We keep getting asked by motor-drive builders for an isolation transformer to stand between a plant's 460 V three-phase supply and a 230 V drive of about 50 hp. So: a dry-type, floor-standing three-phase transformer, 63 kVA at 60 Hz, delta on the 460 V side, 230Y/133 V out with the neutral brought out. Spikes mustn't pass from one side to the other. Site voltage is anywhere from 430 to 475 V, and the electrician must be able to set the no-load output within 2% of 230 V. Drives like 4 to 6.5% reactance. Full-load loss 2.5 kW at most, winding rise 150 K at most in a 40 °C room, 50 dB(A) at most.

It lives indoors, IP20, in a bay 820 wide, 650 deep and 850 mm high, plus 150 mm of free air behind. Keep it under 280 kg. It travels on a pallet truck (540 mm over the forks, 85 mm high when lowered) and by crane, and gets set down hard, so allow twice the weight on whatever carries the core. It's held by four half-inch floor anchors. Cables come in low through either side in 2 inch and 1-1/4 inch conduit, with 90 °C insulation and one-hole M10 or 3/8 inch lugs, and each pulls 150 N on its terminal. Nobody looks at it more than once a year; then one person with a spanner should get the front off, with the top left in place.

We'd build 400 a year, and works cost has to stay around $2,600. We're an ordinary transformer works: winding shop, varnish plant and ovens, core steel slit, stacked or wound, machine shop, welding, punching, laser and folding, presses, paint line. Castings, mouldings, extrusions, laminates and electrical hardware we can buy in.

The designer's answer:

**What 63 kVA asks for**

The output is 158 A a line. Each 460 V coil carries 63,000 / 3 / 460 = 45.7 A, and about 51 A on the lowest tap. Three loads matter: the core and coils, about 200 kg, set down at twice their weight (4 kN); a crane lift; and 150 N on every cable terminal. The loss must leave without attention between yearly visits.

**Iron and coils inside an 820 mm bay**

1. *One three-legged core.* Three single-phase units would need six core loops. Even with windows cut to 59 mm, each loop weighs about 30 kg, 178 kg in all against 129 kg here. The extra 49 kg takes an estimated 243 kg to 292 kg, over the limit.

2. *Wound loops.* A stacked core 150 deep in 0.3 mm steel has 500 layers of five pieces, or a million laminations a year. Two inner loops inside one outer loop avoid that. Each is 35 thick, so two make a 70 x 150 leg. The price is flux: a leg runs at 1.45 T, but each loop reaches 2/√3 times that, 1.68 T.

3. *Turns.* At 3.9 V a turn the secondary has 34 turns and the primary 118 on the 460 V tap. The ratio of 3.471 is 0.2% from ideal. Seven taps, from 124 to 106 turns in threes, cover 484 to 414 V, and half a step is at most 1.4%.

4. *Aluminium windings.* Copper of equal resistance would weigh about twice as much and costs several times more per kilogram, so the cost aim decides. The secondary is 240 x 0.4 sheet (158 / 96 = 1.65 A/mm²), one turn to a layer. The primary is 8.5 x 3.15 wire in five layers, at 1.7 A/mm², or 1.9 on the lowest tap. It lies outside, where its taps face the front.

5. *A foil between them.* One turn of 0.3 copper, earthed, diverts spikes. Its ends lap by 30 with aramid between, so it is no shorted turn.

**Getting 2.1 kW out without a fan**

6. *Natural draught.* A fan adds noise and something to fail between visits. Each coil has three ducts, 10 wide. Only the main one runs all round; the other two lie at front and rear. Taking both round the sides would widen each coil by 40 and the case by 120, to about 850, too wide for the bay.

7. *Air path.* Air enters through 280 floor slots (about 900 cm²) and leaves through 102 slots (465 cm²) in the recessed tops of the front and rear panels. The cover's rim, 42 deep, sheds drips. All these slots are 9.5 wide, which keeps a 12 mm finger out.

8. *220 °C insulation.* A 40 °C room, 150 K of rise and 30 K for hot spots add up to 220 °C. Hence aramid, glass and glass polyester in the coils.

**Carrying, lifting and bumping it**

9. *Feet round the forks.* The feet are 90 high with their webs 606 apart, so forks 540 wide and 85 high pass under the floor. The bolts that hang below it between the feet lie on the centre line, between the forks.

10. *Weight at the sides.* Two 5 mm clamps cradle the lower yoke. Their four feet stand on 8 mm rubber, on 4 mm channels over the feet. Those channels need windows behind the conduits for lock nuts, which leaves a strip of web 71.5 wide by each mount. At 1 kN and a lever of 31, that strip sees 31,000 / 191 = 163 MPa, against a yield of 235.

11. *Lifting.* An upright channel at each end joins the clamps and ends in two eyes, 586 above the floor. The slings lean mainly along the case's width, and the eyes' plates lie that way, so they are hardly bent sideways.

**Cables that pull, coils that move**

12. *Line terminals on the base.* Six copper terminals hang on a 25 x 30 glass-polyester bar on two posts. With 900 N on it the bar sags about 2.5. Braided links, 200 between holes, take up that and the coils' movement on their rubber, and pass less winding heat to the lugs than a solid bar.

13. *Neutral on the clamp.* The three start leads are solid, so their bar must move with the coils. It stands on two insulators, on brackets that hang from the front clamp, in the inlet air.

**Opening the front**

14. The front panel, about 5.5 kg, has six screws and a bent lip that hangs on two pins. It stays up when the screws are out, then lifts, comes forward and passes down under the rim.

**How each family is made**

- Case, base, clamps and lifting plates: sheet steel 1.5 to 5, S700MC for the lifting plates, punched or laser cut and folded, since 400 a year won't pay for large press tools. Inner bend radii equal the thickness, but are 7 in the 5 mm S700MC, which could crack at 5. It must be ordered with a bend radius of 7 or less guaranteed by the mill, since common S700MC this thick may need 10.
- Core: strip cut turn by turn, wound, pressed and annealed. Its step-lap joint lies in the lower yoke, so a loop opens to be laced through finished coils.
- Coils: wound outward on one mandrel, with sticks, leads and tap lugs laid in.
- Tap lugs: 21 a unit, 8,400 a year, enough for a progressive die fed with strip of the lug's width.
- Sticks, blocks and wedges: sawn from pultruded glass polyester.
- Terminals and straps: copper, cut and bent; current-carrying contact faces are tinned.
- Bought: braided links, insulators, strapping and seals, sleeving, clinch nuts, weld studs and fasteners.

**Order of assembly**

1. Wind the coils. Lace and band the inner loops, then the outer one, with the core's earth strap under its bands.
2. Drive the wedges, bolt on the clamps and push in the blocks.
3. Fit neutral bar, shield bus, straps and lifting plates; mask the contacts, varnish and bake.
4. Bolt feet, floor and supports together and lay the pads.
5. Lower the core and coils by the four eyes, bolt down and connect the earth straps.
6. Fit posts, terminal bar, links and jumpers.
7. Fit sides, rear panel, cover and front.

**Check against the brief**

- Ratio: met, 460 x 34 / 118 x √3 = 229.6 V between lines.
- Rating: 63 kVA isn't shown until the rise at full load is tested.
- Output within 2% from 430 to 475 V: met, 1.4% at worst.
- Reactance 4 to 6.5%: met by calculation, 0.0446 / 0.84 = 5.3%.
- Loss 2.5 kW: about 2.1 kW calculated; to be tested.
- Rise 150 K: estimated at 120 K without hot spots; to be tested.
- Spikes and 50 dB(A): to be tested.
- Bay: met, 732 x 578 x 760 over the screw heads.
- Mass 280 kg: met, the pieces add up to about 243 kg. Weigh the first unit.
- IP20: met, slots 9.5 wide.
- Pallet truck: the forks fit; the floor's bending on them is to be tested.
- Crane: with the cover off, all four eyes used and slings at 45° or steeper. With eyes 40 wide the sharpest notch is estimated at 129 MPa. Mild steel would leave 360 / 129 = 2.8 to breaking, where lifting points are asked for 5, so the lifting plates are of S700MC, which breaks at 750 or more. Its wider bends leave 38 for each eye, so the notch sees about 129 x (40 / 38)² = 143 MPa, and 750 / 143 = 5.2. That is barely over the 5 and rests on an estimate, so the 5 isn't shown. Before release the notch has to be worked out as drawn, with the load shared unevenly by the slings, and the plates thickened if it falls short; proof lift to be done.
- Twice the weight: 163 MPa in the side supports' web by hand sum; a set-down test is to confirm the whole path.
- Anchors, conduits and lugs: met, with slots 14 wide, knockouts 63 and 44 in both sides, and holes 10.5 for the line and neutral lugs. The earth stud and its nuts are M10, since the electrician's lugs would have 2.5 of slack on an M8.
- Cable pull: to be tested. The bar's sag is within the links' slack.
- 90 °C cable: to be tested. The margin goes if the air at the terminals passes about 65 °C.
- Front off by one person, top in place: met, six screws.
- Cost: not costed. Aluminium windings, wound loops and folded sheet serve it.

Trade-offs I accept: the upper yoke has no clamp. The blocks in the windows take roughly a tenth of the side ducts' cooling. The installer's cables get no cleat. The centre support stands on the 2 mm floor, so it steadies the clamps more than it carries them.

design.py (build123d, millimetres) builds the pieces and their assembly, and ends with product, the parts list, where each made piece names the folder of its shop programs. Its other words: bodies: what moves as one, the first standing still; joins: how the copies of a body hold; joints: a tree, each at 0 in the pose drawn; after: joints that move first; holds_by: the pair that keeps a setting, or hand, or load; flexible: thin and springy; stops: copies that meet at the end of a range; order: each copy with the way it comes from, and how far; show: about six seconds of the product at work; comes_out: pulls right out; carries: the load of its use; yearly: how many are made in a year; spec: the ratings, loads, sizes and flows of such a product; turn: leaves its place by turning; harnesses: wires and cables with their ends, holds and runs, cut to length. Part 1 of 3:

FILE: design.py
"""Dry-type three-phase drive isolation transformer: 63 kVA, 60 Hz, 460 V delta to 230Y/133 V, shielded."""
from math import ceil, cos, hypot, pi, radians, sin, sqrt, tan

from build123d import *


# ---------------------------------------------------------------- rating
VA, HZ = 63000, 60
PRIMARY_VOLTS, SECONDARY_VOLTS = 460, 230  # between lines
PRIMARY_AMPS = round(VA / 3 / PRIMARY_VOLTS, 1)  # in one coil of the delta
SECONDARY_AMPS = round(VA / sqrt(3) / SECONDARY_VOLTS)
SECONDARY_TURNS, SECONDARY_SHEET_T = 34, 0.4  # aluminium sheet with aramid paper
PRIMARY_TURNS, PRIMARY_WIRE = 124, (8.5, 3.15)  # aluminium wire, bare
WIRE_COVER, LAYER_PAPER, LAYER_BOW = 0.5, 0.25, 0.15  # what its glass adds, the aramid between layers, and each layer's bow on the flats
LAYER_TURNS = 25  # five layers: the primary starts inside at the top and ends outside at the bottom
TAP_COUNT, TAP_TURNS, TAP_SET = 7, 3, 3  # +5% to -10% in steps of 2.5%; tap 3 (118 turns) is 460 V
NOMINAL_TURNS = PRIMARY_TURNS - (TAP_SET - 1) * TAP_TURNS
TAP_AMPS = round(PRIMARY_AMPS / 0.9)  # full load on the lowest tap
CABLE_NEWTONS = 150  # a 70 mm2 cable's pull on its terminal, toward the conduit below; an estimate

# ---------------------------------------------------------------- case
WIDTH, HEIGHT = 715, 760
DEPTH = 565  # over the front and rear panels
SKIN_T, PAN_T, FOOT_T, FRAME_T, CLAMP_T = 1.5, 2, 3, 4, 5  # sheet; each bend's inner radius is one thickness, but for the lifting plates'
CLEAR_M6, CLEAR_M8, CLEAR_M10 = 6.6, 9, 11  # ISO 273, medium
SCREW_D, SCREW_PITCH, SCREW_L = 6, 1, 10
CLINCH_HOLE = 8.75  # for a self-clinching nut M6 behind each screw
CORNER_GAP = 0.5  # between flanges that meet at a corner
BODY_D = DEPTH - 2 * SKIN_T  # over the flanges that the panels lie on

FOOT_H, FOOT_W, FOOT_X = 90, 47, 303  # FOOT_X: the web's inner face
ANCHOR_X, ANCHOR_W, ANCHOR_DEPTH = 324, 14, 17  # open slots for 1/2 inch or M12 anchor bolts

SIDE_H = HEIGHT - 1.2 * SKIN_T - FOOT_H  # the cover's bends rest on the top edge
SIDE_FLANGE = 25
SIDE_SCREW_Y, SIDE_SCREW_Z = 235, 105
OPENING_W = WIDTH - 2 * SIDE_FLANGE
CONDUIT_Z = 160
CONDUITS = ((-188, 63), (0, 44), (188, 63))  # y and knockout for 2 and 1-1/4 inch conduit (UL 50)
KNOCKOUT_H = 0.7

EDGE_SCREW_X, EDGE_SCREW_Z = 346, (156, 553)
SILL_SCREW_X, SILL_SCREW_Z = 202, 110
PANEL_LIFT = 1.5  # the panel's lower edge clears the feet
SLOPE_Z, RECESS = 610, 63.5  # the panel leans in at 45 degrees from this height
HOOD_W = OPENING_W - 2  # the leaning part passes between the side flanges
HOOD_TOP_Z = HEIGHT - 7.5  # where the middle lines of hood and lip cross; the panel can rise 7 under the cover
HOOD_LIP, HOOK_ANGLE = 15, 30  # the lip is bent down past the level, and hangs the panel on two pins
HOOK_PIN, HOOK_PLAY = (5, 16, 6.5, 0.7), 1  # weld pin: across, long, flange across and thick; its room behind the hood
GUIDE_Y, GUIDE_Z, GUIDE_L = 255, 628, 40  # long screws under each slope: a dropped panel slides out over them, clear of the terminals
SPARE_HOLE, SPARE_Z = 5, (355, 588)  # in the side flanges, for the screws of a weather shield
SPARE_SLOT, SPARE_SLOT_X = 15, 342  # in the panels, over the upper holes
SILL_HOLE, SILL_HOLE_Z = 4, 100  # a spare hole under each sill screw
VENT_W, VENT_PITCH, VENT_Z = 9.5, 12.7, 693
VENT_L, VENT_COUNT = 50, 51
CHEEK_W, CHEEK_D, CHEEK_H = 20, 76, 152  # closes each end of the recess
CHEEK_Z = HEIGHT - 2 * SKIN_T - CHEEK_H / 2

RIM_H = 42
COVER_PLAY = 0.6  # a side, for the bends' scatter and the paint
COVER_W, COVER_D = WIDTH + 2 * (SKIN_T + COVER_PLAY), DEPTH + 2 * SKIN_T
COVER_SCREW_Y, COVER_SCREW_Z = (-SIDE_SCREW_Y, 0, SIDE_SCREW_Y), HEIGHT - 27

TAG_W, TAG_H, TAG_R, TAG_T, TAG_Z = 32, 21, 2, 0.5, 729.5
RIVET_HOLE, RIVET_X = 2.6, 12
LABEL_T, LABEL_R = 0.2, 3
LABEL_H, LABEL_Z = 106, 528
RATING_W, WARNING_W, WARNING_R, WARNING_X = 95, 102, 6, 103
SHIELD_LABEL_W, SHIELD_LABEL_H, SHIELD_LABEL_R, SHIELD_LABEL_Z = 76, 62, 1, 443
ASSET_W, ASSET_H, ASSET_X, ASSET_Z = 76, 27, 119, 439
WIRING_W, WIRING_H, WIRING_Y, WIRING_Z = 125, 255, -150, 390  # inside the left wall

# ---------------------------------------------------------------- base
FLOOR_Z = FOOT_H + PAN_T
PAN_W = WIDTH - 2 * SKIN_T
SILL_H, PAN_FLANGE = 32, 25  # front and rear; the side flanges stay under a conduit's lock nut
INLET_L, INLET_PITCH, INLET_COUNT, INLET_X = 36, (17, 42), (14, 10), 160  # two fields of slots
SUPPORT_H, SUPPORT_W, SUPPORT_L, SUPPORT_X = 136, 60, 540, 345  # SUPPORT_X: the web's outer face
NUT_ROOM, NUT_WINDOW_R = (63, 38), 15  # the support's windows are this much wider and higher than the knockouts, for fingers on a lock nut
BASE_BOLT_Y = (-245, 0, 245)
CENTRE_W, CENTRE_L, CENTRE_X, CENTRE_BOLT_Y = 40, 200, 22, 80
EARTH_STUD_Y = 235
PAD_W, PAD_R, PAD_T = 48, 3, 8
CENTRE_PAD_W = 30
CUSHION_D, CUSHION_T = 30, 5  # rubber washer over each clamp foot
MOUNT_X, MOUNT_Y = 312, 107
SPACER_D, SPACER_L = 16, PAD_T + FRAME_T + 0.8 * CUSHION_T  # the mount's nut is tight on this tube when the rubber is a fifth squeezed
RUBBER_HOLE, MOUNT_HOLE = SPACER_D + 0.5, SPACER_D + 4  # the spacer stands clear of the clamp foot
SUPPORT_Z = FLOOR_Z + SUPPORT_H
MOUNT_Z = SUPPORT_Z + PAD_T

# ---------------------------------------------------------------- coils
BUILD, STRIP_W, STRIP_T = 35, 150, 0.3  # one core loop; a leg is two builds wide
WINDING_H, MARGIN = 240, 10
COIL_H = WINDING_H + 2 * MARGIN
LEG_PLAY, MANDREL_R = 2, 3
# Wedges and blocks are of the duct sticks' glass polyester, a 220 C grade
# They fill their nominal gaps; the aramid shims that take up a winding's scatter are left out
WEDGE_W, WEDGE_T, WEDGE_L, WEDGE_TIP, WEDGE_X = 18, 5, 270, 5, 20
BARRIER_T, WRAP_T, SHIELD_T = 1.5, 1, 0.3
SEPARATOR_T, SEPARATOR_R = 0.5, 1  # aramid between the shield's lapped ends, which must not make a shorted turn
SHIELD_RISE = SHIELD_T + SEPARATOR_T  # the lap makes the coil this much deeper at the rear
SECONDARY_BUILD, PRIMARY_R = 18, 11
PRIMARY_LAYERS = ceil(PRIMARY_TURNS / LAYER_TURNS)
PRIMARY_BUILD = PRIMARY_LAYERS * (PRIMARY_WIRE[1] + WIRE_COVER + LAYER_BOW) + (PRIMARY_LAYERS - 1) * LAYER_PAPER
LAYER_WIDTHS = LAYER_TURNS + 1  # a helix takes one width more than it has turns
TURN_PITCH, WIRE_R = WINDING_H / LAYER_WIDTHS, 1  # WIRE_R: the covered wire's edge
DUCT = 10


def grown(outline, by):
    """An outline (half width, half depth, corner radius) with a layer wound on it."""
    return tuple(round(size + by, 2) for size in outline)


def corner(outline):
    """The centre of an outline's corner, where its flats end."""
    x, y, r = outline
    return Vector(x - r, y - r)


# Outlines from the leg outward. The main duct runs all round; the other two lie at front and rear only.
BARRIER_IN = (BUILD + LEG_PLAY, STRIP_W / 2 + WEDGE_T, MANDREL_R)
BARRIER_OUT = grown(BARRIER_IN, BARRIER_T)
SECONDARY_IN = (BARRIER_OUT[0], BARRIER_OUT[1] + DUCT, BARRIER_OUT[2])
SECONDARY_OUT = grown(SECONDARY_IN, SECONDARY_BUILD)
WRAP_IN = grown(SECONDARY_OUT, DUCT)
SHIELD_IN = grown(WRAP_IN, WRAP_T)
SHIELD_OUT = grown(SHIELD_IN, SHIELD_T)
OVER_SHIELD = (SHIELD_OUT[0], SHIELD_OUT[1] + SHIELD_RISE / 2, SHIELD_OUT[2])
OUTER = Pos(Y=SHIELD_RISE / 2)  # the middle of the layers over the shield
WRAP_OUT = grown(OVER_SHIELD, WRAP_T)
PRIMARY_IN = (WRAP_OUT[0], WRAP_OUT[1] + DUCT, PRIMARY_R)
PRIMARY_OUT = grown(PRIMARY_IN, PRIMARY_BUILD)

COIL_PITCH = 188
COIL_X = (-COIL_PITCH, 0, COIL_PITCH)
STICK_W, STICK_WAIST, STICK_HEAD, STICK_R, WAIST_R = 8, 4, 2.5, 1, 1.5  # dogbone section
END_STICK_L, END_STICK_X, SIDE_STICK_Y = COIL_H + 28, 28, (-80, 0, 80)
CORNER_WAY = corner(PRIMARY_IN) - corner(WRAP_OUT)  # the corner sticks of both ducts stand in this line
CORNER_DUCT = CORNER_WAY.length + PRIMARY_R - WRAP_OUT[2]
SHIELD_LAP, SHIELD_TAB_L, SHIELD_TOE = 30, 32, 55  # the earth tab is as wide as the lap; its toe stays above the tie bolts
SEPARATOR_W = 2 * corner(SHIELD_OUT).X
BLOCK_W, BLOCK_T, BLOCK_Y = 30, 12, 55  # a pair over and under each side of a coil
# In a window only one block lies across the ducts, on their middle sticks; the pairs stand on the primaries alone.
CROSS_BLOCK_W, PRIMARY_BLOCK_L = 20, 12  # so each duct vents to front or rear, through 78% of the gap under the yoke
PRIMARY_BLOCK_X = (COIL_PITCH - PRIMARY_IN[0] - PRIMARY_OUT[0]) / 2  # from the window's middle

# ---------------------------------------------------------------- core and clamps
WINDOW_R, OUTER_WINDOW_R = 15, 6
LOOP_PLAY, YOKE_PLAY = 1, 2  # room for bands and lacing between the loops, in each leg and in both yokes together
LOOP_BAND_T, LOOP_SEAL_L = 0.5, 22  # two light bands draw each inner loop's joint shut before the next loop is laced
LOOP_R = WINDOW_R + BUILD
YOKE_H = 2 * BUILD + LOOP_BAND_T  # the lower yoke: the inner loops stand on their bands
WINDOW_W, WINDOW_H = COIL_PITCH - 2 * BUILD - LOOP_PLAY, COIL_H + 2 * BLOCK_T
CORE_W, CORE_H = 2 * COIL_PITCH + 2 * BUILD + LOOP_PLAY, WINDOW_H + 4 * BUILD + YOKE_PLAY
CORE_R = OUTER_WINDOW_R + BUILD
JOINT_BOOKS, JOINT_STEPS, JOINT_LAP, JOINT_GAP = 2, 13, 7, 1.5  # step-lap joint: flights of butts, each through about four turns
CORE_DROP = 16  # the core hangs this far below the clamp feet
CORE_Z = MOUNT_Z - CORE_DROP  # the core's underside
COIL_Z = CORE_Z + YOKE_H + WINDOW_H / 2  # the middle of the coils and the inner loops
BLOCK_L = WINDOW_W - 2 * WINDOW_R  # on the yoke; the ends are mitred to clear the window's corners
BAND_W, BAND_T, BAND_Y, SEAL_L = 19, 0.8, 28, 32  # 3/4 inch steel strapping
VOID_R = 9  # the room between the corners of an inner and the outer loop, which leaves about 2 all round a sleeve
TIE_X, TIE_H, TIE_HOLE = CORE_W / 2 - BUILD - VOID_R, BUILD + VOID_R, 14
LINER_T, LINER_L, LINER_H, SEAT_L, SEAT_W = 3, 430, 65, 390, 25
LINER_LIFT = CLAMP_T - LINER_T  # liner and seat end where the clamp's bend begins
CLAMP_Y = STRIP_W / 2 + LINER_T  # the web's inner face
CLAMP_BACK = CLAMP_Y + CLAMP_T  # its outer face
SLEEVE_D, SLEEVE_BORE, SLEEVE_L = 13.5, 10.5, 2 * CLAMP_BACK - 1  # through both clamps
CLAMP_L, CLAMP_FLANGE, CRADLE_L = 696, 35, 490
HAUNCH_X = (254, 278)  # between these the web's lower edge rises to the clamp feet
CLAMP_WAIST_H, FLANGE_ROOT_R, CLAMP_R = 56, 3, 6  # beside the ears the web stays clear of the start leads
EAR_X, EAR_Y = CORE_W / 2 + 5, CLAMP_Y - CLAMP_FLANGE / 2  # the ears' inner end, and their middle
EAR_L, EAR_LINER_W, EAR_LINER_T = 56, 44, 0.5
EAR_H = YOKE_H - EAR_LINER_T
CLAMP_FOOT_W, CLAMP_FOOT_D, GUSSET_H, GUSSET_TOE = 56, 48, CLAMP_WAIST_H - CORE_DROP, 20
END_BLOCK_L = 66  # from the outer leg to the lifting plate, which it props against the slings' inward pull
PLATE_X = CORE_W / 2 + END_BLOCK_L  # the lifting plate's inner face
PLATE_W, PLATE_WINDOW, FINGER_W, FINGER_L = 130, (200, 90), 30, 55  # its two fingers hold an outer coil down
PLATE_BOLT_X, PLATE_BOLT_H, PLATE_TAB_H, PLATE_SLOT = (315, 336), 42, 38, 14
FINGER_H = YOKE_H + WINDOW_H  # the fingers' underside, above the core's
PLATE_FLANGE, PLATE_TAPER = 36, 40  # its flanges between the bolted tabs and the eyes
PLATE_R = 7  # its bends' inner radius, since S700MC could crack at one thickness
# The four eyes lie in the slings' plane, 175 over the centre of gravity. Lift by all four, with the cover off and the slings at 45 degrees or steeper.
LIFT_HOLE, LIFT_R, LIFT_ROOT_R, LIFT_H = 16, 19, 8, FINGER_H + 12  # for 10 mm shackles; the eye's root stays clear of the bend
BOND_X, BOND_H = 248, 45  # earth bolts in the rear clamp's ends
CORE_STRAP_W, CORE_STRAP_T, CORE_STRAP_L = 18, 1, 120
CORE_STRAP_H = CORE_R + CORE_STRAP_W / 2  # it lies on the flat above the outer loop's corner

# ---------------------------------------------------------------- connections
START_W, START_T = 32, 3  # the secondaries' start leads, of the sheet's own section, which meet on the neutral bar
FINISH_W, FINISH_T = 38, 3  # their finish leads
LEAD_HOLE = 11  # for M8, with play for the place of a start lead on its coil
PRIMARY_LEAD_W, PRIMARY_LEAD_T, PRIMARY_LEAD_LAP = 22, 2, 30
# Finish and primary leads leave the coil flat and end above it, so that the outer layers can be wound past them.
LEAD_H, LEAD_R = 167, 3  # their holes above the coil's middle, and a finish lead's corners
# A flat copper braid as wide and thick as its lead arches from each to its terminal. It is slack between the coils
# on their pads and the fixed terminals, and sheds the winding's heat before it reaches the installer's lug.
LINK_L, LINK_END = 200, 12  # between its holes, and from each hole to both ends of its pressed palm
ARCH_Y, ARCH_R, LINK_FOOT_R = -164, 15, 5  # its front leg, and the inner radii at the crown and at the terminal
SLEEVING_T, START_SLEEVE_FALL, SLEEVE_END = 0.5, 34, 8  # glass sleeving on the start leads and the links
TAP_W, TAP_T, TAP_FOOT, TAP_L, TAP_CHAMFER, TAP_HOLE_Y = 20, 4, 17, 30, 4, 19
TAP_PAD_W, TAP_PAD_H, TAP_PAD_T = 26, 28, 4  # each tapped turn is lifted over a pad that covers both its neighbours
TAP_RISE, TAP_LAND = TAP_PAD_T + PRIMARY_WIRE[1], 30  # the lifted turn's bare flat leaves 5 for the bead at each side of the lug
TAP_HOLE = 6.4  # for a lug M6
TAP_PITCH, TAP_COLUMN = TAP_TURNS * TURN_PITCH, 35  # three turns up and one column on from tap to tap
TAP_LABEL_W, TAP_LABEL_H, TAP_LABEL_Z = 70, 28, 86  # above the coil's middle
TERMINAL_OFFSET = COIL_PITCH / 4  # X to the left and H to the right of each coil's middle
TERMINAL_X = [x + side * TERMINAL_OFFSET for x in COIL_X for side in (-1, 1)]  # X1, H1, X2, H2, X3, H3
TERMINAL_W, TERMINAL_T, TERMINAL_H, TERMINAL_LIP, TERMINAL_HOLE_Z = 30, 4, 77, 16, 56
LUG_HOLE = 10.5  # for a lug M10 or 3/8 inch
LAP_Y, LAP_END = -183, 13  # bolted laps between links and terminals
LAP_H = 108  # their contact plane, above the coil's middle; the links lie on the terminals
BAR_L, BAR_W, BAR_T, BAR_Y = 670, 25, 30, -209  # the bolt heads on it stay 15 under the lug holes' axes, clear of a socket on the installer's nut
BAR_Z = COIL_Z + LAP_H
POST_H = BAR_Z - SUPPORT_Z
POST_X, POST_W, POST_TAB, POST_FLANGE, POST_NOTCH = 335, 36, 42, 24, 12
NEUTRAL_L, NEUTRAL_W, NEUTRAL_T, NEUTRAL_Y = 2 * COIL_PITCH + 60, 32, 4, -170
NEUTRAL_LUG_X = (-36, 36)  # X0 and its bonding jumper
START_KNEE_H, START_FALL, START_SLOPE = -COIL_H / 2 - 5, 40, 38  # the slope, from the level, leaves room at the tie nuts
START_DROP = 50  # then each lead hangs in the inlet air, and sheds the winding's heat before it reaches the lugs on X0
START_TONGUE_H = START_KNEE_H - START_FALL - START_DROP
NEUTRAL_Z = COIL_Z + START_TONGUE_H + START_T / 2
INSULATOR_X, INSULATOR_H, INSULATOR_THREAD = 75, 30, 10.5  # two posts M6 carry the neutral bar; their shims are left out
INSULATOR_HOLE = 8  # in the bar, with play
BRACKET_W, BRACKET_H = 40, 85  # their brackets on the front clamp
MARKER_W, MARKER_OFFSET, NEUTRAL_MARKER_X = 7, 22, 150  # a band to the right of each terminal, and one on the neutral bar

# ---------------------------------------------------------------- earthing
BONDING_W, BONDING_T = 32, 0.8  # soft copper, across the pads
STRAP_W = 25  # the shields' bus and strap, which are as thin as their foil
STRAP_END, STRAP_FLAT = 14, 25  # from a strap's hole to its end and to its first bend
SHIELD_STRAP_FLAT, SHIELD_STRAP_X = 75, -40  # how far it runs along the floor, and where it meets the bus
BUS_RIVET_X, BUS_RIVET_HOLE = (*COIL_X, SHIELD_STRAP_X), 4.1
STUD_NUT_H = 10  # a flange nut M10 fixes the installer's stud and is the seat for what goes on it
BONDING_STUD = (8, 20, 9, 1)  # the straps' stud is welded on, so that the floor lies flat on forks
BUS_Y, BUS_Z = SHIELD_OUT[1] + SHIELD_TOE - STRAP_W / 2, COIL_Z - WINDING_H / 2 - SHIELD_TAB_L - SHIELD_T  # the shield bus's underside

# ---------------------------------------------------------------- standard parts, by thread
PITCH = {6: 1, 8: 1.25, 10: 1.5}
FLATS = {6: 10, 8: 13, 10: 16}
HEAD_H = {6: 4, 8: 5.3, 10: 6.4}  # ISO 4017
NUT_H = {6: 5.2, 8: 6.8, 10: 8.4}  # ISO 4032
FLANGE = {6: (14.2, 1.1, 6.6), 8: (18, 1.2, 8.1), 10: (22, 1.5, 9.2)}  # DIN 6921 and 6923: diameter, edge, height of the bolt's head; M10's flats are drawn 1 too wide
WASHER = {6: (6.4, 12, 1.6), 8: (8.4, 16, 1.6), 10: (10.5, 20, 2)}  # ISO 7089: bore, outside, thickness
LARGE_WASHER = {6: (6.4, 18, 1.6), 8: (8.4, 24, 2), 10: (10.5, 30, 2.5)}  # ISO 7093
CONICAL_WASHER = {6: (6.4, 14, 1.5), 8: (8.4, 18, 2)}  # DIN 6796, pressed flat from a free height of 2 and 2.6
SEAT_WASHER = LARGE_WASHER[10]  # on bare floor round the bonding stud's flange (1.4 high at most), so that the nut clamps the straps alone
SPLIT_WASHER = (11.1, 18.1, 2.2)  # DIN 127 B, M10, pressed flat
INSULATING_WASHER = (10.5, 24, 3)  # glass epoxy, M10
CLINCH_NUT = (11, 4, 0.9)  # M6: body across and high, length of the shank
LOCK_NUT = (10, 15, 11.4, 1.1)  # ISO 7040: thread, crown across and high, and its edge
TAG_RIVET = (2.5, TAG_T + SKIN_T, 4.4, 1.5)  # DIN 660: shank, grip, head across and high
BUS_RIVET = (4, 2 * SHIELD_T, 7, 2.4)
TIP_CHAMFER = 0.6
SPREADER = (6.4, 18, 2)  # tinned copper washer, M6
LUG_T = 2
TAP_RING = (6.4, 12, 24, 7.5, 5.5, 11)  # 16 mm2, M6: hole, palm, reach, barrel outside, bore and length
JUMPER_RING = (8.4, 13, 23.5, 7.5, 5.5, 11)  # 16 mm2, M8

UP = (Align.CENTER, Align.CENTER, Align.MIN)
DOWN = (Align.CENTER, Align.CENTER, Align.MAX)
SIDES = (-1, 1)


# ================================================================ shapes that several pieces share
def bent(points, t, radius=None):
    """The section of a sheet t thick whose middle line runs through the points; the inner radius is t unless one, or a list of them, is given."""
    spots = [Vector(p) for p in points]
    ways = [(b - a).normalized() for a, b in zip(spots, spots[1:])]
    radii = radius if isinstance(radius, list) else [radius or t] * len(ways)
    setbacks = [0, *((r + t / 2) * (a - b).length / (a + b).length for r, a, b in zip(radii, ways, ways[1:])), 0]
    with BuildSketch() as section:
        with BuildLine():
            faces = []
            for side in SIDES:
                shifts = [Vector(-way.Y, way.X) * side * t / 2 for way in ways]
                flats = [Line(spots[n] + shifts[n] + way * setbacks[n], spots[n + 1] + shifts[n] - way * setbacks[n + 1]) for n, way in enumerate(ways)]
                for before, after in zip(flats, flats[1:]):
                    TangentArc(before @ 1, after @ 0, tangent=before % 1)
                faces.append(flats)
            Line(*[flats[0] @ 0 for flats in faces])
            Line(*[flats[-1] @ 1 for flats in faces])
        make_face()
    return section.sketch


def channel(height, flange, t):
    """A channel on its lower flange, the web's back at 0; the flanges point the way of flange's sign."""
    web = t / 2 if flange > 0 else -t / 2
    return bent([(flange, t / 2), (web, t / 2), (web, height - t / 2), (flange, height - t / 2)], t)


def trough(width, flange, t, radius=None):
    """A channel on its back, which lies at 0; the flanges rise, or hang if flange is negative."""
    web, half = t / 2 if flange > 0 else -t / 2, (width - t) / 2
    return bent([(-half, flange), (-half, web), (half, web), (half, flange)], t, radius)


def strip(line, width, t, cover=0, radii=()):
    """A bent strip whose middle line lies in the YZ plane; with cover, grown by that much all round."""
    with BuildPart() as body:
        extrude(Plane.YZ * bent(line, t + 2 * cover, [r - cover for r in radii] or t - cover), width / 2 + cover, both=True)
    return body.part


def layer(inside, build):
    """The ring that a layer fills round an outline."""
    with BuildSketch() as ring:
        for (x, y, r), mode in ((grown(inside, build), Mode.ADD), (inside, Mode.SUBTRACT)):
            RectangleRounded(2 * x, 2 * y, r, mode=mode)
    return ring.sketch


# ================================================================ base
def make_foot():
    """Channel with its flanges outward. Origin: on the floor, under the middle of the web's back."""
    with BuildPart() as foot:
        extrude(Plane.XZ * channel(FOOT_H, FOOT_W, FOOT_T), DEPTH / 2, both=True)
        with BuildSketch():
            with Locations(*[(ANCHOR_X - FOOT_X, side * DEPTH / 2) for side in SIDES]):
                SlotOverall(2 * ANCHOR_DEPTH, ANCHOR_W, rotation=90)
        with BuildSketch(Plane.XY.offset(FOOT_H - FOOT_T)):
            with Locations(*[(ANCHOR_X - FOOT_X, y) for y in BASE_BOLT_Y]):
                Circle(CLEAR_M8 / 2)
        extrude(amount=FOOT_T, mode=Mode.SUBTRACT)
    return foot.part


BASE_BOLTS = [(side * ANCHOR_X, y) for side in SIDES for y in BASE_BOLT_Y]
CENTRE_BOLTS = [(0, side * CENTRE_BOLT_Y) for side in SIDES]
FRONT_STUD, REAR_STUD = (0, -EARTH_STUD_Y), (-BOND_X, EARTH_STUD_Y)  # the installer's, and the two straps'
SILL_NUTS = [Plane((x * SILL_SCREW_X, y * (BODY_D / 2 - PAN_T), SILL_SCREW_Z - FOOT_H), z_dir=(0, -y, 0)).location for y in SIDES for x in SIDES]
PAN_SIDE_NUTS = [Plane((x * (PAN_W / 2 - PAN_T), y * SIDE_SCREW_Y, SIDE_SCREW_Z - FOOT_H), z_dir=(-x, 0, 0)).location for x in SIDES for y in SIDES]


def make_floor_pan():
    """Pan with four upturned flanges and the air inlets. Origin: the middle of its underside."""
    with BuildPart() as pan:
        extrude(Plane.YZ * trough(BODY_D, SILL_H, PAN_T), HOOD_W / 2, both=True)
        extrude(Plane.XZ * trough(PAN_W, PAN_FLANGE, PAN_T), BODY_D / 2 - 3 * PAN_T, both=True)
        with Locations(*SILL_NUTS, *PAN_SIDE_NUTS):
            Hole(CLINCH_HOLE / 2, PAN_T)
        with Locations(*[Plane((side * SILL_SCREW_X, 0, SILL_HOLE_Z - FOOT_H), z_dir=(0, 1, 0)) for side in SIDES]):
            Hole(SILL_HOLE / 2)
        with BuildSketch():
            with Locations(*[(side * INLET_X, 0) for side in SIDES]):
                with GridLocations(*INLET_PITCH, *INLET_COUNT):
                    SlotOverall(INLET_L, VENT_W, rotation=90)
            with Locations(*BASE_BOLTS, *CENTRE_BOLTS):
                Circle(CLEAR_M8 / 2)
            with Locations(FRONT_STUD):
                Circle(CLEAR_M10 / 2)
        extrude(amount=PAN_T, mode=Mode.SUBTRACT)
    return pan.part


def make_side_support():
    """Channel that carries the pads and a terminal post. Origin: under the middle of the web's back."""
    with BuildPart() as support:
        extrude(Plane.XZ * channel(SUPPORT_H, -SUPPORT_W, FRAME_T), SUPPORT_L / 2, both=True)
        with BuildSketch():
            with Locations(*[(ANCHOR_X - SUPPORT_X, y) for y in BASE_BOLT_Y]):
                Circle(CLEAR_M8 / 2)
        with BuildSketch(Plane.XY.offset(SUPPORT_H - FRAME_T)):
            for y, d in ((MOUNT_Y, CLEAR_M10), (BAR_Y, CLEAR_M8)):
                with Locations(*[(MOUNT_X - SUPPORT_X, side * y) for side in SIDES]):
                    Circle(d / 2)
        with BuildSketch(Plane.YZ.offset(-FRAME_T)):
            for y, d in CONDUITS:
                with Locations((y, CONDUIT_Z - FLOOR_Z)):
                    RectangleRounded(d + NUT_ROOM[0], d + NUT_ROOM[1], NUT_WINDOW_R)
        extrude(amount=FRAME_T, mode=Mode.SUBTRACT)
    return support.part


CENTRE_H = CORE_Z - LINER_T - CLAMP_T - PAD_T - FLOOR_Z


def make_centre_support():
    """Upright plate with two flanges under the middle of the clamps. Origin: under the middle of the web's back."""
    with BuildPart() as support:
        extrude(Plane.XZ * channel(CENTRE_H, -CENTRE_W, FRAME_T), CENTRE_L / 2, both=True)
        with BuildSketch():
            with Locations(*[(x - CENTRE_X, y) for x, y in CENTRE_BOLTS]):
                Circle(CLEAR_M8 / 2)
        extrude(amount=FRAME_T, mode=Mode.SUBTRACT)
    return support.part


def make_vibration_pad():
    with BuildPart() as pad:
        with BuildSketch():
            RectangleRounded(PAD_W, PAD_W, PAD_R)
            Circle(RUBBER_HOLE / 2, mode=Mode.SUBTRACT)
        extrude(amount=PAD_T)
    return pad.part


def make_centre_pad():
    with BuildPart() as pad:
        with BuildSketch():
            RectangleRounded(CENTRE_PAD_W, STRIP_W, PAD_R)
        extrude(amount=PAD_T)
    return pad.part


def make_rubber_washer():
    with BuildPart() as washer:
        with BuildSketch():
            Circle(CUSHION_D / 2)
            Circle(RUBBER_HOLE / 2, mode=Mode.SUBTRACT)
        extrude(amount=CUSHION_T)
    return washer.part


def make_mount_spacer():
    with BuildPart() as spacer:
        Cylinder(SPACER_D / 2, SPACER_L, align=UP)
        Hole(CLEAR_M10 / 2)
    return spacer.part


# ================================================================ case
EDGE_NUTS = [Plane((EDGE_SCREW_X - WIDTH / 2, side * (BODY_D / 2 - SKIN_T), z - FOOT_H), z_dir=(0, -side, 0)).location for side in SIDES for z in EDGE_SCREW_Z]
COVER_NUTS = [Plane((-SKIN_T, y, COVER_SCREW_Z - FOOT_H), z_dir=(-1, 0, 0)).location for y in COVER_SCREW_Y]
GUIDE_NUTS = [Plane((-SKIN_T, side * GUIDE_Y, GUIDE_Z - FOOT_H), z_dir=(-1, 0, 0)).location for side in SIDES]
WALL_NUTS = EDGE_NUTS + COVER_NUTS + GUIDE_NUTS


def make_side_panel():
    """Wall with both upright edges folded in. Origin: the middle of its lower edge, outside; the flanges point to -x."""
    with BuildPart() as panel:
        extrude(Rot(Z=90) * trough(BODY_D, SIDE_FLANGE, SKIN_T), SIDE_H, dir=(0, 0, 1))
        with Locations(*WALL_NUTS):
            Hole(CLINCH_HOLE / 2, SKIN_T)
        with Locations(*[Plane((EDGE_SCREW_X - WIDTH / 2, 0, z - FOOT_H), z_dir=(0, 1, 0)) for z in SPARE_Z]):
            Hole(SPARE_HOLE / 2)
        with BuildSketch(Plane.YZ):
            with Locations(*[(side * SIDE_SCREW_Y, SIDE_SCREW_Z - FOOT_H) for side in SIDES]):
                Circle(CLEAR_M6 / 2)
        extrude(amount=-SKIN_T, mode=Mode.SUBTRACT)
        for face, mode in ((-SKIN_T, Mode.ADD), (0, Mode.SUBTRACT)):  # knockouts, pushed half through
            with BuildSketch(Plane.YZ.offset(face)):
                for y, d in CONDUITS:
                    with Locations((y, CONDUIT_Z - FOOT_H)):
                        Circle(d / 2)
            extrude(amount=-KNOCKOUT_H, mode=mode)
    return panel.part


def make_vent_cheek():
    """Angle, spot welded behind a side flange; a guide screw passes it either way up. Origin: the middle of its heel."""
    with BuildPart() as cheek:
        extrude(bent([(CHEEK_W, SKIN_T / 2), (SKIN_T / 2, SKIN_T / 2), (SKIN_T / 2, CHEEK_D)], SKIN_T), CHEEK_H / 2, both=True)
        with BuildSketch(Plane.YZ):
            with Locations(*[(BODY_D / 2 - SKIN_T - GUIDE_Y, side * (CHEEK_Z - GUIDE_Z)) for side in SIDES]):
                Circle(PANEL_HOLE / 2)
        extrude(amount=SKIN_T, mode=Mode.SUBTRACT)
    return cheek.part


PANEL_SCREWS = [(side * EDGE_SCREW_X, z) for side in SIDES for z in EDGE_SCREW_Z] + [(side * SILL_SCREW_X, SILL_SCREW_Z) for side in SIDES]
PANEL_HOLE, PANEL_SLOT = 7.5, 10.5  # play for holes that lie across bends; the panels' are upright slots
SHOULDER_Z = SLOPE_Z - 3  # the full width ends just under the first bend
HOOK_COS, HOOK_SIN = cos(radians(HOOK_ANGLE)), sin(radians(HOOK_ANGLE))
PANEL_LINE = [(y + SKIN_T / 2, z - FOOT_H) for y, z in (
    (0, FOOT_H + PANEL_LIFT), (0, SLOPE_Z), (RECESS, SLOPE_Z + RECESS),
    (RECESS, HOOD_TOP_Z), (RECESS + HOOD_LIP * HOOK_COS, HOOD_TOP_Z - HOOD_LIP * HOOK_SIN))]
HOOK_REACH = (SKIN_T + HOOK_PIN[0]) / 2  # from a pin's axis to the middle of the lip that lies on it
HOOK_Y = (DEPTH - SKIN_T) / 2 - RECESS - HOOK_REACH - HOOK_PLAY
HOOK_Z = HOOD_TOP_Z - (HOOK_REACH + (HOOK_REACH + HOOK_PLAY) * HOOK_SIN) / HOOK_COS


def make_access_panel():
    """Front and rear panel, with the air outlet in its recessed top. Origin: on its face, level with the top of the feet."""
    with BuildPart() as panel:
        extrude(Plane.YZ * bent(PANEL_LINE, SKIN_T), HOOD_W / 2, both=True)
        with Locations((0, SKIN_T / 2, PANEL_LIFT)):
            Box(WIDTH, SKIN_T, SHOULDER_Z - FOOT_H - PANEL_LIFT, align=UP)
        with BuildSketch(Plane.XZ):
            with Locations(*[(x, z - FOOT_H) for x, z in PANEL_SCREWS]):
                SlotOverall(PANEL_SLOT, PANEL_HOLE, rotation=90)
            with Locations(*[(side * SPARE_SLOT_X, SPARE_Z[-1] - FOOT_H) for side in SIDES]):
                SlotOverall(SPARE_SLOT, SPARE_HOLE)
        with BuildSketch(Plane.XZ.offset(-RECESS)):
            with Locations((0, VENT_Z + VENT_L / 2 - FOOT_H)):
                with GridLocations(VENT_PITCH, 0, VENT_COUNT, 1):
                    SlotOverall(VENT_L, VENT_W, rotation=90)
        extrude(amount=-SKIN_T, mode=Mode.SUBTRACT)
    return panel.part


def make_cover():
    """Lid with a rim all round; the front and rear rims close the corners. Origin: the middle of its top."""
    flat_w, flat_d = COVER_W - 4 * SKIN_T - 2 * CORNER_GAP, COVER_D - 4 * SKIN_T - 2 * CORNER_GAP
    wing_h = RIM_H - 2 * SKIN_T - CORNER_GAP
    with BuildPart() as cover:
        extrude(Plane.YZ * trough(COVER_D, -RIM_H, SKIN_T), flat_w / 2, both=True)
        extrude(Plane.XZ * trough(COVER_W, -RIM_H, SKIN_T), flat_d / 2, both=True)
        with Locations(*[(0, side * (COVER_D - SKIN_T) / 2, -RIM_H) for side in SIDES]):
            Box(COVER_W, SKIN_T, wing_h, align=UP)
        with Locations(*[(side * (COVER_W - SKIN_T) / 2, 0, -RIM_H) for side in SIDES]):
            Box(SKIN_T, COVER_D - 2 * (SKIN_T + CORNER_GAP), wing_h, align=UP)
        with BuildSketch(Plane.YZ):
            with Locations(*[(y, COVER_SCREW_Z - HEIGHT) for y in COVER_SCREW_Y]):
                Circle(PANEL_HOLE / 2)
        extrude(amount=COVER_W / 2, both=True, mode=Mode.SUBTRACT)
        with BuildSketch(Plane.XZ.offset(COVER_D / 2)):
            with Locations(*[(side * RIVET_X, TAG_Z - HEIGHT) for side in SIDES]):
                Circle(RIVET_HOLE / 2)
        extrude(amount=-SKIN_T, mode=Mode.SUBTRACT)
    return cover.part


def make_tag():
    with BuildPart() as tag:
        with BuildSketch():
            RectangleRounded(TAG_W, TAG_H, TAG_R)
            with Locations(*[(side * RIVET_X, 0) for side in SIDES]):
                Circle(RIVET_HOLE / 2, mode=Mode.SUBTRACT)
        extrude(amount=TAG_T)
    return tag.part


def label(width, height, radius=LABEL_R):
    with BuildPart() as film:
        with BuildSketch():
            RectangleRounded(width, height, radius)
        extrude(amount=LABEL_T)
    return film.part


def make_rating_label():
    return label(RATING_W, LABEL_H)


def make_warning_label():
    return label(WARNING_W, LABEL_H, WARNING_R)


def make_shield_label():
    return label(SHIELD_LABEL_W, SHIELD_LABEL_H, SHIELD_LABEL_R)


def make_asset_label():
    return label(ASSET_W, ASSET_H)


def make_wiring_label():
    return label(WIRING_W, WIRING_H)


def make_tap_label():
    return label(TAP_LABEL_W, TAP_LABEL_H)


# ================================================================ core and clamps
def core_loop(window_w, window_h, window_r):
    """Wound strip. Each turn is cut once, and the butts step along the lower yoke: there the loop opens to be laced through its coils."""
    packets = JOINT_BOOKS * JOINT_STEPS
    packet_t = BUILD / packets
    with BuildPart() as loop:
        extrude(Plane.XZ * layer((window_w / 2, window_h / 2, window_r), BUILD), STRIP_W / 2, both=True)
        with BuildSketch(Plane.XZ):
            with Locations(*[((n % JOINT_STEPS - JOINT_STEPS // 2) * JOINT_LAP, -window_h / 2 - (n + 0.5) * packet_t) for n in range(packets)]):
                Rectangle(JOINT_GAP, packet_t)
        extrude(amount=STRIP_W / 2, both=True, mode=Mode.SUBTRACT)
    return loop.part


def make_inner_core_loop():
    """Lies round one window and passes through two coils."""
    return core_loop(WINDOW_W, WINDOW_H, WINDOW_R)


def make_outer_core_loop():
    """Lies round both inner loops and makes up the two outer legs."""
    return core_loop(CORE_W - 2 * BUILD, CORE_H - 2 * BUILD, OUTER_WINDOW_R)


def make_core_band():
    """Strapping drawn tight round the outer loop and over the earth strap; on top it rises through its seal."""
    with BuildPart() as band:
        with BuildSketch(Plane.XZ):
            for t, mode in ((BAND_T, Mode.ADD), (0, Mode.SUBTRACT)):
                RectangleRounded(CORE_W + 2 * t, CORE_H + 2 * t, CORE_R + t, mode=mode)
                with Locations((CORE_STRAP_T, CORE_STRAP_H - CORE_H / 2)):
                    RectangleRounded(CORE_W + 2 * t, 2 * (CORE_STRAP_H + t), CORE_R + t, mode=mode)
                with Locations((0, CORE_H / 2 + t)):
                    Polygon((-2 * SEAL_L, 0), (2 * SEAL_L, 0), (SEAL_L, BAND_T), (-SEAL_L, BAND_T), align=None, mode=mode)
        extrude(amount=BAND_W / 2, both=True)
    return band.part


def crimp_seal(band_t, length):
    with BuildPart() as seal:
        with BuildSketch(Plane.YZ):
            RectangleRounded(BAND_W + 2 * band_t, 3 * band_t, band_t)
            Rectangle(BAND_W, band_t, mode=Mode.SUBTRACT)
        extrude(amount=length / 2, both=True)
    return seal.part


def make_band_seal():
    return crimp_seal(BAND_T, SEAL_L)


# In an inner loop's plane: the middle of its upper outer corner, with y outward
LOOP_SHOULDER = Pos(WINDOW_W / 2 - WINDOW_R, WINDOW_H / 2 - WINDOW_R) * Rot(Z=-45) * Pos(Y=LOOP_R)
LOOP_SEAL = Plane.XZ.location * LOOP_SHOULDER * Pos(Y=1.5 * LOOP_BAND_T) * Rot(X=90)


def make_loop_band():
    """Strapping drawn tight round an inner loop. Its seal lies on the shoulder, in the void under the outer loop's corner."""
    half = LOOP_SEAL_L / 2
    fall = LOOP_R - sqrt(LOOP_R ** 2 - LOOP_SEAL_L ** 2)
    with BuildPart() as band:
        with BuildSketch(Plane.XZ):
            for t, mode in ((LOOP_BAND_T, Mode.ADD), (0, Mode.SUBTRACT)):
                RectangleRounded(WINDOW_W + 2 * (BUILD + t), WINDOW_H + 2 * (BUILD + t), LOOP_R + t, mode=mode)
                with Locations(LOOP_SHOULDER * Pos(Y=t)):
                    Polygon((-LOOP_SEAL_L, -fall), (LOOP_SEAL_L, -fall), (half, LOOP_BAND_T), (-half, LOOP_BAND_T), align=None, mode=mode)
        extrude(amount=BAND_W / 2, both=True)
    return band.part


def make_loop_seal():
    return crimp_seal(LOOP_BAND_T, LOOP_SEAL_L)


CLAMP_WEB = [(HAUNCH_X[0], CLAMP_T), (HAUNCH_X[1], CORE_DROP), (CLAMP_L / 2, CORE_DROP), (CLAMP_L / 2, CLAMP_WAIST_H)]  # the right half


def make_core_clamp():
    """Channel whose lower flange cradles the yoke and whose two ears carry the outer coil blocks.
    Origin: the middle of the web's inner face, level with the core's underside; the flanges point to +y."""
    web, tip = -CLAMP_T / 2, CLAMP_FLANGE - CLAMP_T
    cradle_z, ear_z = -LINER_T - CLAMP_T / 2, EAR_H - CLAMP_T / 2
    with BuildPart() as clamp:
        with BuildSketch(Plane.XZ) as outline:
            Polygon(*CLAMP_WEB, *[(-x, z) for x, z in reversed(CLAMP_WEB)], align=None)
            fillet(outline.vertices().group_by(Axis.Y)[-1], CLAMP_R)
            with Locations(*[(side * (EAR_X + EAR_L / 2), CLAMP_WAIST_H) for side in SIDES]):
                Rectangle(EAR_L, EAR_H - 2 * CLAMP_T - CLAMP_WAIST_H, align=(Align.CENTER, Align.MIN))
            with Locations((0, CLAMP_T)):
                Rectangle(CRADLE_L, CLAMP_T - LINER_LIFT, align=(Align.CENTER, Align.MAX))
            levels = outline.vertices().group_by(Axis.Y)
            fillet([root for level in (levels[1], levels[-2]) for root in level.sort_by(Axis.X)[1:-1]], FLANGE_ROOT_R)
        extrude(amount=CLAMP_T)
        extrude(Plane.YZ * bent([(web, CLAMP_T), (web, cradle_z), (tip, cradle_z)], CLAMP_T), CRADLE_L / 2, both=True)
        for side in SIDES:
            ear = bent([(web, CLAMP_WAIST_H), (web, ear_z), (tip, ear_z)], CLAMP_T)
            extrude(Plane.YZ.offset(side * (EAR_X + EAR_L / 2)) * ear, EAR_L / 2, both=True)
        with BuildSketch(Plane.XZ):
            for x, z, d in ((TIE_X, TIE_H, TIE_HOLE), (BOND_X, BOND_H, CLEAR_M8), *((x, PLATE_BOLT_H, CLEAR_M8) for x in PLATE_BOLT_X)):
                with Locations((-x, z), (x, z)):
                    Circle(d / 2)
        extrude(amount=CLAMP_T, mode=Mode.SUBTRACT)
    return clamp.part


def make_right_clamp_foot():
    """Sole with a gusset bent up at its -x edge; its +y edges are welded to the clamp. Origin: under the bolt hole."""
    heel = MOUNT_Y - CLAMP_BACK
    toe, back = heel - CLAMP_FOOT_D, PAD_W / 2 - CLAMP_FOOT_W
    with BuildPart() as foot:
        section = bent([(PAD_W / 2, FRAME_T / 2), (back + FRAME_T / 2, FRAME_T / 2), (back + FRAME_T / 2, GUSSET_H)], FRAME_T)
        extrude(Plane.XZ.offset(-heel) * section, CLAMP_FOOT_D, dir=(0, -1, 0))
        with BuildSketch(Plane.YZ.offset(back)):
            Polygon((toe, GUSSET_TOE), (heel - 2 * FRAME_T, GUSSET_H), (toe, GUSSET_H), align=None)
        with BuildSketch():
            Circle(MOUNT_HOLE / 2)
        extrude(amount=FRAME_T, mode=Mode.SUBTRACT)
    return foot.part


def make_left_clamp_foot():
    with BuildPart() as foot:
        mirror(make_right_clamp_foot(), about=Plane.YZ)
    return foot.part

def make_lifting_plate():
    """Upright channel between the clamps' ends, with an eye at the top of each flange. It is pressed down until its fingers bear on the end blocks,
    and bolted through its slots. Origin: the middle of the web's inner face, level with the core's underside; the fingers point to -x."""
    middle, foot_z, root_z = CLAMP_T / 2, PLATE_BOLT_H - PLATE_TAB_H / 2, FINGER_H - 2 * CLAMP_T
    tip, tab_z, neck_z = CLAMP_L / 2 - PLATE_X, foot_z + PLATE_TAB_H, root_z - LIFT_R
    with BuildPart() as plate:
        extrude(Plane.XY.offset(foot_z) * Rot(Z=-90) * trough(2 * CLAMP_Y, tip, CLAMP_T, PLATE_R), root_z - foot_z, dir=(0, 0, 1))
        with BuildSketch(Plane.XZ):
            Polygon((tip, tab_z), (tip, neck_z), (PLATE_FLANGE, neck_z - 2 * PLATE_TAPER), (PLATE_FLANGE, tab_z + PLATE_TAPER), align=None)
        extrude(amount=CLAMP_Y, both=True, mode=Mode.SUBTRACT)
        with BuildSketch(*[Plane.XZ.offset(side * (CLAMP_Y - middle)) for side in SIDES]):
            with Locations((tip - LIFT_R, LIFT_H)):
                Rectangle(2 * LIFT_R, LIFT_H - root_z, align=(Align.CENTER, Align.MAX))
                Circle(LIFT_R)
                Circle(LIFT_HOLE / 2, mode=Mode.SUBTRACT)
            with Locations((tip - 2 * LIFT_R - LIFT_ROOT_R, root_z + LIFT_ROOT_R)):
                Rectangle(LIFT_ROOT_R, LIFT_ROOT_R, align=(Align.MIN, Align.MAX))
                Circle(LIFT_ROOT_R, mode=Mode.SUBTRACT)
        extrude(amount=middle, both=True)
        with BuildSketch(Plane.YZ):
            with Locations((0, (foot_z + root_z) / 2)):
                SlotOverall(*PLATE_WINDOW, rotation=90)
        extrude(amount=CLAMP_T, mode=Mode.SUBTRACT)
        finger = bent([(middle, root_z), (middle, FINGER_H + middle), (-FINGER_L, FINGER_H + middle)], CLAMP_T, PLATE_R)
        for side in SIDES:
            extrude(Plane.XZ.offset(side * (PLATE_W - FINGER_W) / 2) * finger, FINGER_W / 2, both=True)
        with BuildSketch(Plane.XZ):
            with Locations(*[(x - PLATE_X, PLATE_BOLT_H) for x in PLATE_BOLT_X]):
                SlotOverall(PLATE_SLOT, CLEAR_M8, rotation=90)
        extrude(amount=CLAMP_Y, both=True, mode=Mode.SUBTRACT)
    return plate.part


def make_clamp_liner():
    """Keeps a clamp's web off the edges of the strip. Origin: the middle of its lower edge."""
    with BuildPart() as liner:
        with BuildSketch():
            Rectangle(LINER_L, LINER_H, align=(Align.CENTER, Align.MIN))
            with Locations(*[(side * TIE_X, TIE_H - LINER_LIFT) for side in SIDES]):
                Circle(TIE_HOLE / 2, mode=Mode.SUBTRACT)
        extrude(amount=LINER_T)
    return liner.part


def make_ear_liner():
    """Aramid sheet between a clamp's ear and the block under an outer coil."""
    with BuildPart() as liner:
        with BuildSketch():
            RectangleRounded(EAR_L, EAR_LINER_W, SEPARATOR_R)
        extrude(amount=EAR_LINER_T)
    return liner.part


def make_core_seat():
    """Strip between a clamp's lower flange and the core."""
    with BuildPart() as seat:
        Box(SEAT_L, SEAT_W, LINER_T, align=UP)
    return seat.part


def make_tie_sleeve():
    with BuildPart() as sleeve:
        Cylinder(SLEEVE_D / 2, SLEEVE_L)
        Hole(SLEEVE_BORE / 2)
    return sleeve.part


def make_coil_block():
    """Lies across the middle of a window, between the yoke and the ends of two coils. Origin: the middle of its back."""
    half = BLOCK_L / 2
    with BuildPart() as block:
        with BuildSketch(Plane.XZ):
            Polygon((-half, 0), (half, 0), (half + BLOCK_T, BLOCK_T), (-half - BLOCK_T, BLOCK_T), align=None)
        extrude(amount=CROSS_BLOCK_W / 2, both=True)
    return block.part


def make_primary_block():
    """Stands in a window between the yoke and one primary's end, clear of the duct beside it. Origin: the middle of its back."""
    with BuildPart() as block:
        Box(PRIMARY_BLOCK_L, BLOCK_W, BLOCK_T, align=UP)
    return block.part


END_BLOCK_SECTION = [(0, 0), (END_BLOCK_L - PLATE_R, 0), (END_BLOCK_L, PLATE_R), (END_BLOCK_L, BLOCK_T), (0, BLOCK_T)]


def make_end_block():
    """Lies under or over the free side of an outer coil. Its square ends bear on leg and lifting plate, and its chamfer clears a finger's bend.
    Origin: on its back, at the leg."""
    with BuildPart() as block:
        with BuildSketch(Plane.XZ):
            Polygon(*END_BLOCK_SECTION, align=None)
        extrude(amount=BLOCK_W / 2, both=True)
    return block.part


def make_coil_wedge():
    """Driven down between leg and barrier. Origin: at its tip; the lead-in faces -y."""
    with BuildPart() as wedge:
        with BuildSketch(Plane.YZ):
            Polygon((WEDGE_T / 2, 0), (WEDGE_T / 2, WEDGE_L), (-WEDGE_T / 2, WEDGE_L), (-WEDGE_T / 2, WEDGE_TIP), align=None)
        extrude(amount=WEDGE_W / 2, both=True)
    return wedge.part


def make_core_earth_strap():
    """The core's one earth: pressed to its outer turn by the bands and bolted to the rear clamp. Origin: the middle of its heel."""
    middle = CORE_STRAP_T / 2
    eye = Vector(BOND_X - CORE_W / 2, -middle, BOND_H - CORE_STRAP_H)
    with BuildPart() as strap:
        extrude(bent([(eye.X + CORE_STRAP_W / 2, -middle), (middle, -middle), (middle, -CORE_STRAP_L)], CORE_STRAP_T), CORE_STRAP_W / 2, both=True)
        with Locations(Plane(eye, x_dir=(1, 0, 0), z_dir=(0, 1, 0))):
            Box(CORE_STRAP_W, CORE_STRAP_W, CORE_STRAP_T)
            Hole(CLEAR_M8 / 2)
    return strap.part


# ================================================================ coil; layers and leads have their origin in the coil's middle
def wound(inside, build, height):
    with BuildPart() as tube:
        extrude(layer(inside, build), height / 2, both=True)
    return tube.part


def make_ground_barrier():
    return wound(BARRIER_IN, BARRIER_T, COIL_H)


def make_secondary_winding():
    # The room that the turns of sheet and paper fill
    return wound(SECONDARY_IN, SECONDARY_BUILD, WINDING_H)


def make_secondary_packing():
    return wound(SECONDARY_IN, SECONDARY_BUILD, MARGIN)


def make_inner_wrap():
    return wound(WRAP_IN, WRAP_T, COIL_H)


SHIELD_X, SHIELD_Y = (half + SHIELD_T / 2 for half in SHIELD_IN[:2])
SHIELD_LINE = [(SHIELD_LAP / 2, SHIELD_Y), (-SHIELD_X, SHIELD_Y), (-SHIELD_X, -SHIELD_Y), (SHIELD_X, -SHIELD_Y),
               (SHIELD_X, SHIELD_Y + SHIELD_RISE), (-SHIELD_LAP / 2, SHIELD_Y + SHIELD_RISE)]
SHIELD_TOE_H = -WINDING_H / 2 - SHIELD_TAB_L + SHIELD_T / 2
SHIELD_TAB_LINE = [(SHIELD_Y + SHIELD_RISE, -WINDING_H / 2), (SHIELD_Y + SHIELD_RISE, SHIELD_TOE_H), (SHIELD_OUT[1] + SHIELD_TOE, SHIELD_TOE_H)]


def make_shield():
    """One turn of foil. Its ends lap at the rear without touching, and the outer one has the earth tab."""
    with BuildPart() as shield:
        extrude(bent(SHIELD_LINE, SHIELD_T, SHIELD_IN[2]), WINDING_H / 2, both=True)
        add(strip(SHIELD_TAB_LINE, SHIELD_LAP, SHIELD_T))
        with Locations((0, BUS_Y, SHIELD_TOE_H)):
            Hole(BUS_RIVET_HOLE / 2)
    return shield.part


def make_shield_separator():
    """Aramid strip in the shield's lap. Origin: the middle of its inner face."""
    with BuildPart() as separator:
        with BuildSketch():
            RectangleRounded(SEPARATOR_W, COIL_H, SEPARATOR_R)
        extrude(amount=SEPARATOR_T)
    return separator.part


def make_outer_wrap():
    return wound(OVER_SHIELD, WRAP_T, COIL_H)


# On the primary's front, the middle of each tapped turn
TAP_SPOTS = [Pos((-k % 3 - 1) * TAP_COLUMN, -PRIMARY_OUT[1], k * TAP_PITCH + (TURN_PITCH - WINDING_H) / 2) for k in range(TAP_COUNT)]


def make_primary_winding():
    # The room that the five layers and their papers fill; the outer one's helix is a stack of rings
    with BuildPart() as turn:
        extrude(layer(PRIMARY_IN, PRIMARY_BUILD), TURN_PITCH / 2, both=True)
        fillet([edge for face in turn.faces().filter_by(Axis.Z) for edge in face.outer_wire().edges()], WIRE_R)
    with BuildPart() as lifted:
        with BuildSketch():
            for half, rise, mode in ((TAP_LAND / 2, TAP_RISE, Mode.ADD), (TAP_PAD_W / 2, TAP_PAD_T, Mode.SUBTRACT)):
                Polygon((-half, -rise), (half, -rise), (half + rise, 0), (-half - rise, 0), align=None, mode=mode)
        extrude(amount=TURN_PITCH / 2 - WIRE_R, both=True)
    with BuildPart() as winding:
        with Locations(*[(0, 0, (n + 0.5) * TURN_PITCH - WINDING_H / 2) for n in range(LAYER_WIDTHS)]):
            add(turn.part)
        with Locations(*TAP_SPOTS):
            add(lifted.part)
    return winding.part


def make_tap_pad():
    """Backs a lifted turn, and insulates its bared flat and lug from the turns beside and below. Origin: the middle of its back."""
    with BuildPart() as pad:
        Box(TAP_PAD_W, TAP_PAD_T, TAP_PAD_H, align=(Align.CENTER, Align.MAX, Align.CENTER))
    return pad.part


def make_primary_packing():
    return wound(PRIMARY_IN, PRIMARY_BUILD, MARGIN)


def waist(duct):
    """The two flutes that make a dogbone of a stick."""
    with BuildSketch() as flutes:
        with Locations(*[(side * STICK_W / 2, 0) for side in SIDES]):
            RectangleRounded(STICK_W - STICK_WAIST, duct - 2 * STICK_HEAD, WAIST_R)
    return flutes.sketch


def duct_stick(length):
    """Pultruded dogbone that holds a duct open along y."""
    with BuildPart() as stick:
        with BuildSketch():
            RectangleRounded(STICK_W, DUCT, STICK_R)
            add(waist(DUCT), mode=Mode.SUBTRACT)
        extrude(amount=length / 2, both=True)
    return stick.part


def make_end_duct_stick():
    return duct_stick(END_STICK_L)
